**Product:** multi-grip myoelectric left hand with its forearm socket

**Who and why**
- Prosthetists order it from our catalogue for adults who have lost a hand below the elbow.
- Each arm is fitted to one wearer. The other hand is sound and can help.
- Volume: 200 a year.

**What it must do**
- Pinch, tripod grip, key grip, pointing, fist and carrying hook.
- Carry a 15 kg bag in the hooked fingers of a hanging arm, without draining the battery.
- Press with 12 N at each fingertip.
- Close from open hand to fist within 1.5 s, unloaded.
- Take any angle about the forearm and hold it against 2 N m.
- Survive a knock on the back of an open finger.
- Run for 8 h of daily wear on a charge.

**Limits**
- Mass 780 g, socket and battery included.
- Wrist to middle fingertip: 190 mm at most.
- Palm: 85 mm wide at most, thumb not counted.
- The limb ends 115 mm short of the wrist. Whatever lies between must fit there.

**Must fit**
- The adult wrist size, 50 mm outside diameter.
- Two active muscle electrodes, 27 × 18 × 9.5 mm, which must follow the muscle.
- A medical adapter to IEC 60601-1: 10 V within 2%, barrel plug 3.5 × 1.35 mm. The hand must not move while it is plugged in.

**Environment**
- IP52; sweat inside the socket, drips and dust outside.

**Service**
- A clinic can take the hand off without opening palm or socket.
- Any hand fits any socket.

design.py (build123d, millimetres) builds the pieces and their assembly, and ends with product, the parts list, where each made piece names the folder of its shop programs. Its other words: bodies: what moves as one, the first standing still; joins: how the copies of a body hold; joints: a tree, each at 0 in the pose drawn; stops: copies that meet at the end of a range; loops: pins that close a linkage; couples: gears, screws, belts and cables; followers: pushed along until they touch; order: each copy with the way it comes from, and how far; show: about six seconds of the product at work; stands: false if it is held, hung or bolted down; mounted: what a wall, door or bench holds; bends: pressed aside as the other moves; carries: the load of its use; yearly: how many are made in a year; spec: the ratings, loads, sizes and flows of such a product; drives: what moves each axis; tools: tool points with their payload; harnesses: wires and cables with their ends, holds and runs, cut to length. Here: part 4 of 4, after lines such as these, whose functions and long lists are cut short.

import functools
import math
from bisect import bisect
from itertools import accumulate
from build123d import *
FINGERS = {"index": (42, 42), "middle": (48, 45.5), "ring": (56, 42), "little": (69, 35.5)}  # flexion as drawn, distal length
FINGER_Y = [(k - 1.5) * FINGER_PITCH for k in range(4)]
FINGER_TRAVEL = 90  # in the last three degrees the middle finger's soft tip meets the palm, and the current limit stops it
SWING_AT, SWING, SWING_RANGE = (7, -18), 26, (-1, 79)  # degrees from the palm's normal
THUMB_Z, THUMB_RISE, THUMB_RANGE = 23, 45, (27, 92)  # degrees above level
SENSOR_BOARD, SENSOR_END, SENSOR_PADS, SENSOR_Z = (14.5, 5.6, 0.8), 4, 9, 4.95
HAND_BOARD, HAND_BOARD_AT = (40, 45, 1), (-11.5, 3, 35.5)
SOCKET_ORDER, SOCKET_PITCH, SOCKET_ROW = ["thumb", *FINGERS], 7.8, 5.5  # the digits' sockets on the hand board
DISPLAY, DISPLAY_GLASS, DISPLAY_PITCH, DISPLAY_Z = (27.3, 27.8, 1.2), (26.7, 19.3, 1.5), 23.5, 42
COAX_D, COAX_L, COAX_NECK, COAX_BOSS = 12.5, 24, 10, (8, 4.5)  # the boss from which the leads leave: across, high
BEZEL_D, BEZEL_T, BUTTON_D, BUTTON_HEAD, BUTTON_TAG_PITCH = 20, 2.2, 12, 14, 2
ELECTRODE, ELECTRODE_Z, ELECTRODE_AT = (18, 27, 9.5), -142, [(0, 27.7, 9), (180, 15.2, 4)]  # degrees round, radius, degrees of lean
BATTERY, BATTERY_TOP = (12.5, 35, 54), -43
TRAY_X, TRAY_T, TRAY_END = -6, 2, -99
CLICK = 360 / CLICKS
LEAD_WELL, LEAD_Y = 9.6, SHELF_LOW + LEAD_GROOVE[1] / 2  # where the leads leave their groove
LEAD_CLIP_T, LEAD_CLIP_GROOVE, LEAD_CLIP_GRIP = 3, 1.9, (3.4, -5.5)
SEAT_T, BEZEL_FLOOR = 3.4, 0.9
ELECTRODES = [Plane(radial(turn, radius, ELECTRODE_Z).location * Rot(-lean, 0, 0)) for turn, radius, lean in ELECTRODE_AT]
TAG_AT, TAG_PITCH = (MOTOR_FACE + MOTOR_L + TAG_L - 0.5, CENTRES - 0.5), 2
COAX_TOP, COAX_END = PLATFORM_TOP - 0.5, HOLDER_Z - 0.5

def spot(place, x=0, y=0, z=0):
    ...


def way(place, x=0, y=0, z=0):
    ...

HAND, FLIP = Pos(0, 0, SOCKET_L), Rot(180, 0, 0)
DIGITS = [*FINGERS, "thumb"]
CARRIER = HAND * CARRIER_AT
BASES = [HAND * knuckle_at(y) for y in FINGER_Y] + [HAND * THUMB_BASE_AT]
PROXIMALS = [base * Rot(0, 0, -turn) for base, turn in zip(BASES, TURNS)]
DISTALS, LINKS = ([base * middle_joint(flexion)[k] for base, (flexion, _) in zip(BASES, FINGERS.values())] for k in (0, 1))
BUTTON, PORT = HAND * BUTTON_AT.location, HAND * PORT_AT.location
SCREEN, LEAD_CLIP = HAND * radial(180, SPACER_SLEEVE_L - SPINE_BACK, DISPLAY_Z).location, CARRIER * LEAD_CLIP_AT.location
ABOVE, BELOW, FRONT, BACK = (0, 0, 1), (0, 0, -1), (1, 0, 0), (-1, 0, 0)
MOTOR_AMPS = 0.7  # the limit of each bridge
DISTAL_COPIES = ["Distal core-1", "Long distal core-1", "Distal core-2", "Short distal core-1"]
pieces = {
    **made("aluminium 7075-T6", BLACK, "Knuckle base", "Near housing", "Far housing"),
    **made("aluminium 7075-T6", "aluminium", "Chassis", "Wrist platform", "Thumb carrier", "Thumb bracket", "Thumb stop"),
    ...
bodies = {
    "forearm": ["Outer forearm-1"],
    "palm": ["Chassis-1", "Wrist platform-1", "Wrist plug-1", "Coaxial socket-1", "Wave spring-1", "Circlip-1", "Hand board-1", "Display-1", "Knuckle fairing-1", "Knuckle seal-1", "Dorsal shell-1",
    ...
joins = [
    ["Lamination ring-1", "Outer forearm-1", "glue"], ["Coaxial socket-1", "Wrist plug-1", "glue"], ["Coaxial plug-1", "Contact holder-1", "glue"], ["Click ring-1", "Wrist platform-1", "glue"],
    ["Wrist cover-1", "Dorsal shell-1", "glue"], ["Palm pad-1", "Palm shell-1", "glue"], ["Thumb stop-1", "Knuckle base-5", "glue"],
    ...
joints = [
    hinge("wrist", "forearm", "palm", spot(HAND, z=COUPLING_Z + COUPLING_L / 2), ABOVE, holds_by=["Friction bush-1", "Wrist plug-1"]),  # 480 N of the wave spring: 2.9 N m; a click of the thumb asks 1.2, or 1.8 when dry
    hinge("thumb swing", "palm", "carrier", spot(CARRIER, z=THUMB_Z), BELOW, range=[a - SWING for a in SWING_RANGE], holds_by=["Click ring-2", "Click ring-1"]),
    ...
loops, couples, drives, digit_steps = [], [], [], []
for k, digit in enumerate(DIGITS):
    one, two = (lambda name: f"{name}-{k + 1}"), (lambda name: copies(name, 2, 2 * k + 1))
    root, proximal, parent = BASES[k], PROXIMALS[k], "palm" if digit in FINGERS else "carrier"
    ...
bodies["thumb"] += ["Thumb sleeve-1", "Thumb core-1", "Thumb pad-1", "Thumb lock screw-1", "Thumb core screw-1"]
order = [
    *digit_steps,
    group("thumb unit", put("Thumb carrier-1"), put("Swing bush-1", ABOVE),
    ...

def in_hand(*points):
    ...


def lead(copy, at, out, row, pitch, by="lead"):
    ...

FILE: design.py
def pigtail(name, step, unit, board, ref, length, points, wires, **plug):
    """The leads of one unit, with a plug on their end. A wire is (net, size and colour, amps)."""
    return {"name": name, "after": step, "ends": {"unit": unit, "plug": {"board": board, "ref": ref, **plug}},
            "runs": [{"via": ["unit", length, *in_hand(*points), "plug"], "cover": "twisted"}],
            "wires": [[net, f"unit.{pin}", f"plug.{pin}", size, amps] for pin, (net, size, amps) in enumerate(wires, 1)]}


def digit_harness(k, motor_length, sensor_length):
    """The motor's leads pass close to the knuckle pin and slide through the foot's notch into a loop in the palm."""
    digit, root, proximal = DIGITS[k], BASES[k], PROXIMALS[k]
    n = SOCKET_ORDER.index(digit) + 1
    y = HAND_BOARD_AT[1] + (n - 3) * SOCKET_PITCH
    knuckle = [spot(proximal, LEAD_WELL, LEAD_Y - 0.4), spot(root, -3, -6.4), spot(root, -10, -5.2)]
    if digit in FINGERS:
        motor_way = [spot(root, -26, -5.8), *in_hand((4, (FINGER_Y[k] + y) / 2 + 2, 52), (8, y + 2, 44))]
        clipped, sensor_runs = {}, [{"via": ["sensor", sensor_length, spot(root, -24, -SENSOR_PADS, SENSOR_Z - 0.5), *in_hand((2, y - 2, 47)), "plug"], "cover": "twisted"}]
    else:
        motor_way = [spot(root, -14, -12), spot(CARRIER, 4, 0, 44.5), *in_hand((6, y + 2, 46), (3, y + 2, 41))]
        clipped = {"side": {"by": "Lead clip-1", "at": spot(LEAD_CLIP, *LEAD_CLIP_GRIP, LEAD_CLIP_GROOVE / 2), "along": BELOW, "after": "Lead clip-1"}}
        sensor_runs = [["sensor", 15, spot(CARRIER, 5, 7.5, 36.5), "side"],
                       {"via": ["side", sensor_length, spot(CARRIER, 4.5, 13, 18), spot(CARRIER, 2, 18, 28), *in_hand((7, y + 5, 38)), "plug"], "cover": "sleeve"}]
    return {"name": digit.capitalize(), "after": f"@{digit} drive",
            "ends": {"plug": {"board": "Hand board-1", "ref": f"J{n}", "after": "Board screw-4" if digit in FINGERS else "Bracket screw-2", "keyed": "by its numbered sleeve, in the order of the digits"},
                     "motor": lead(f"Gearmotor-{k + 1}", spot(proximal, *TAG_AT), way(proximal, y=-1), way(proximal, z=1), TAG_PITCH, "solder"),
                     "sensor": {"board": f"Sensor board-{k + 1}", "ref": "J1", "out": way(root, x=-1) if digit in FINGERS else way(root, -0.6, -1, 0.3)}},
            "holds": {"pad": {"by": f"Drive frame-{k + 1}", "at": spot(proximal, 20, LEAD_Y), "along": way(proximal, x=-1)}, **clipped},
            "runs": [["motor", 20, spot(proximal, TAG_AT[0] - 0.6, LEAD_Y + 0.8), "pad", motor_length, *knuckle, *motor_way, "plug"], *sensor_runs],
            "wires": [[f"A{n}", "motor.1", "plug.1", "AWG30 grey flex", MOTOR_AMPS], [f"B{n}", "motor.2", "plug.2", "AWG30 black flex", MOTOR_AMPS],
                      ["+3V3", "sensor.4", "plug.3", "AWG32 orange flex", 0.005], ["GND", "sensor.3", "plug.4", "AWG32 brown flex", 0.005],
                      [f"SDA>SDA{n}", "sensor.2", "plug.5", "AWG32 blue flex"], ["SCL", "sensor.1", "plug.6", "AWG32 yellow flex"]]}


ACROSS = (0, 1, 0)
WRIST_WIRES = [("VM", "AWG20 red PTFE", 5 * MOTOR_AMPS), ("GND", "AWG20 black PTFE", 5 * MOTOR_AMPS), ("UP", "AWG22 yellow PTFE", 0.001), ("DOWN", "AWG22 green PTFE", 0.001)]
ELECTRODE_LEADS = [("FLEX", "J5", 1, 70, [(30, 16, -126), (26, 15, -100), (18, 10, -91)]), ("EXTEND", "J6", -1, 90, [(-19, 16, -126), (-12, 23, -104), (2, 25, -88), (13, 20, -83)])]

harnesses = [
    *[digit_harness(k, *lengths) for k, lengths in enumerate([(90, 55), (88, 45), (77, 38), (75, 38), (75, 54)])],
    pigtail("Display", "Display-1", lead("Display-1", spot(SCREEN, -DISPLAY[0] / 2, -3, DISPLAY[2] / 2), ACROSS, ABOVE, 1), "Hand board-1", "J7", 50, [(-19.5, 23, 37), (-13, 26, 33), (-4, 25, 27), (2, 22, 22)],
            [("+3V3", "AWG32 red flex", 0.02), ("GND", "AWG32 black flex", 0.02), ("SDA", "AWG32 blue flex", 0.001), ("SCL", "AWG32 yellow flex", 0.001)]),
    pigtail("Wrist, hand side", "Coaxial socket-1", lead("Coaxial socket-1", spot(HAND, COAX_BOSS[0] / 2, 0, COAX_TOP + 3), FRONT, ACROSS, 1.5), "Hand board-1", "J6", 36, [(12, 3, 9.5), (17, 6, 14.5), (14, 4, 19.5)], WRIST_WIRES, after="Plug screw-4"),
    pigtail("Wrist, forearm side", "Socket screw-2", lead("Coaxial plug-1", spot(HAND, z=COAX_END), BELOW, ACROSS, 1.5), "Forearm board-1", "J2", 90,
            [(-3, 4, -35), (-12, 10, -37), (-19, 0, -36), (-12, -13, -33), (0, -13, -32)], WRIST_WIRES, fitted_in_place=True),  # the crimped leads pass the holder before their housing goes on
    pigtail("Battery", "Battery-1", lead("Battery-1", spot(HAND, TRAY_X - 9, -BATTERY[1] / 2, BATTERY_TOP - 8), (0, -1, 0), BELOW, 1.6), "Forearm board-1", "BT1", 65, [(-4, -24, -60), (12, -22, -68), (22, -14, -73)],
            [("CELLS", "AWG20 red PTFE", 5 * MOTOR_AMPS), ("GND", "AWG20 black PTFE", 5 * MOTOR_AMPS), ("NTC", "AWG22 white PTFE", 0.001)]),
    pigtail("Power button", "Button nut-1", lead("Power button-1", spot(BUTTON, 0, 1, BEZEL_FLOOR - 20), ABOVE, way(BUTTON, x=1), BUTTON_TAG_PITCH, "solder"), "Forearm board-1", "J3", 45, [(13, 4, -33), (10, 10, -35), (3, 5, -38)],
            [("GATE", "AWG30 white flex", 0.001), ("UNPLUGGED", "AWG30 black flex", 0.001), ("ADAPTER", "AWG30 orange flex", 0.01), ("RED", "AWG30 red flex", 0.005), ("GREEN", "AWG30 green flex", 0.005)],
            after="Socket screw-2"),
    pigtail("Charge socket", "Charge socket nut-1", lead("Charge contacts-1", spot(PORT, 0.8, 0, -15.2), way(PORT, x=1), ABOVE, 2.6, "solder"), "Forearm board-1", "J4", 70, [(12, 19, -60), (12, 19, -40), (5, 16, -35)],
            [("GND", "AWG26 black", 0.5), ("CHARGE", "AWG26 red", 0.5), ("UNPLUGGED", "AWG26 white", 0.001)], after="Socket screw-2"),
    *[pigtail(f"Electrode {k + 1}", "Foot screw-2", lead(f"Electrode-{k + 1}", spot(HAND * ELECTRODES[k].location, side * ELECTRODE[0] / 2, 8, 8), ACROSS, ABOVE, 0.8), "Forearm board-1", ref, length, points,
              [("+3V3", "AWG30 red flex", 0.001), (net, "AWG30 white flex", 0.001), ("GND", "AWG30 black flex", 0.001)], keyed="by a coloured sleeve; swapped, they only exchange open and close")
      for k, (net, ref, side, length, points) in enumerate(ELECTRODE_LEADS)],
]

OPEN = {finger: -flexion for finger, (flexion, _) in FINGERS.items()}
SHUT = {finger: FINGER_TRAVEL - 8 - flexion for finger, (flexion, _) in FINGERS.items()}
PAYLOAD, CROOK = 15, (14, -6)  # kg on the four fingers, and where a handle lies on each distal link

product = {
    "name": "Multi-grip myoelectric hand with forearm socket, left",
    "yearly": 200,
    "pieces": pieces, "bodies": bodies, "joins": joins, "joints": joints, "loops": loops, "couples": couples, "drives": drives, "order": order, "harnesses": harnesses,
    "stops": [*({"joint": "thumb swing", "at": a - SWING, "between": ["Thumb carrier-1", "Stop pin-1"]} for a in SWING_RANGE),
              {"joint": "thumb", "at": THUMB_RANGE[0] - THUMB_RISE, "between": ["Near housing-5", "Thumb stop-1"]}],
    "followers": [{"joint": "detent", "between": ["Click ring-2", "Click ring-1"], "toward": -1}],
    "bends": [["Disc spring-1", "Click ring-2"],
              *[["Bellows-1", c] for c in ("Thumb sleeve-1", "Near housing-5", "Far housing-5", "Finger pad-5", "Finger cover-5")]],  # it is listed with the palm; its cuff is bonded to the sleeve, which takes it along, and the knuckle presses its folds aside
    "stands": False, "mounted": ["Inner socket-1"],  # worn: the limb in the socket holds it
    "carries": [{"on": DISTAL_COPIES, "newtons": 10 * PAYLOAD, "way": ABOVE}],  # a bag in the hook grip, with the arm hanging
    # The 15 kg are a holding load, which the locked worms bear; the motors don't lift them
    "tools": [{"on": core, "at": spot(place, *CROOK), "payload_kg": PAYLOAD / 4} for core, place in zip(DISTAL_COPIES, DISTALS)],
    "show": [
        {"move": {**OPEN, "thumb": -4}, "seconds": 0.9},  # open hand
        {"move": {"thumb swing": -CLICK, "wrist": -50}, "seconds": 0.7},  # the wearer sets wrist and thumb
        {"move": {**SHUT, "index": 6, "thumb": 17}, "seconds": 1},  # pinch
        {"move": {**OPEN, "thumb": 0, "thumb swing": CLICK}, "seconds": 1},
        {"move": {**SHUT, "index": OPEN["index"]}, "seconds": 1},  # point
        {"move": {**SHUT, "thumb": 10, "wrist": 0}, "seconds": 1},  # fist
        {"move": dict.fromkeys([*DIGITS, "thumb swing"], 0), "seconds": 0.7},
    ],
    "spec": {"grams": 780, "volts": 7.4, "ip": 52, "run_hours": 8},
}
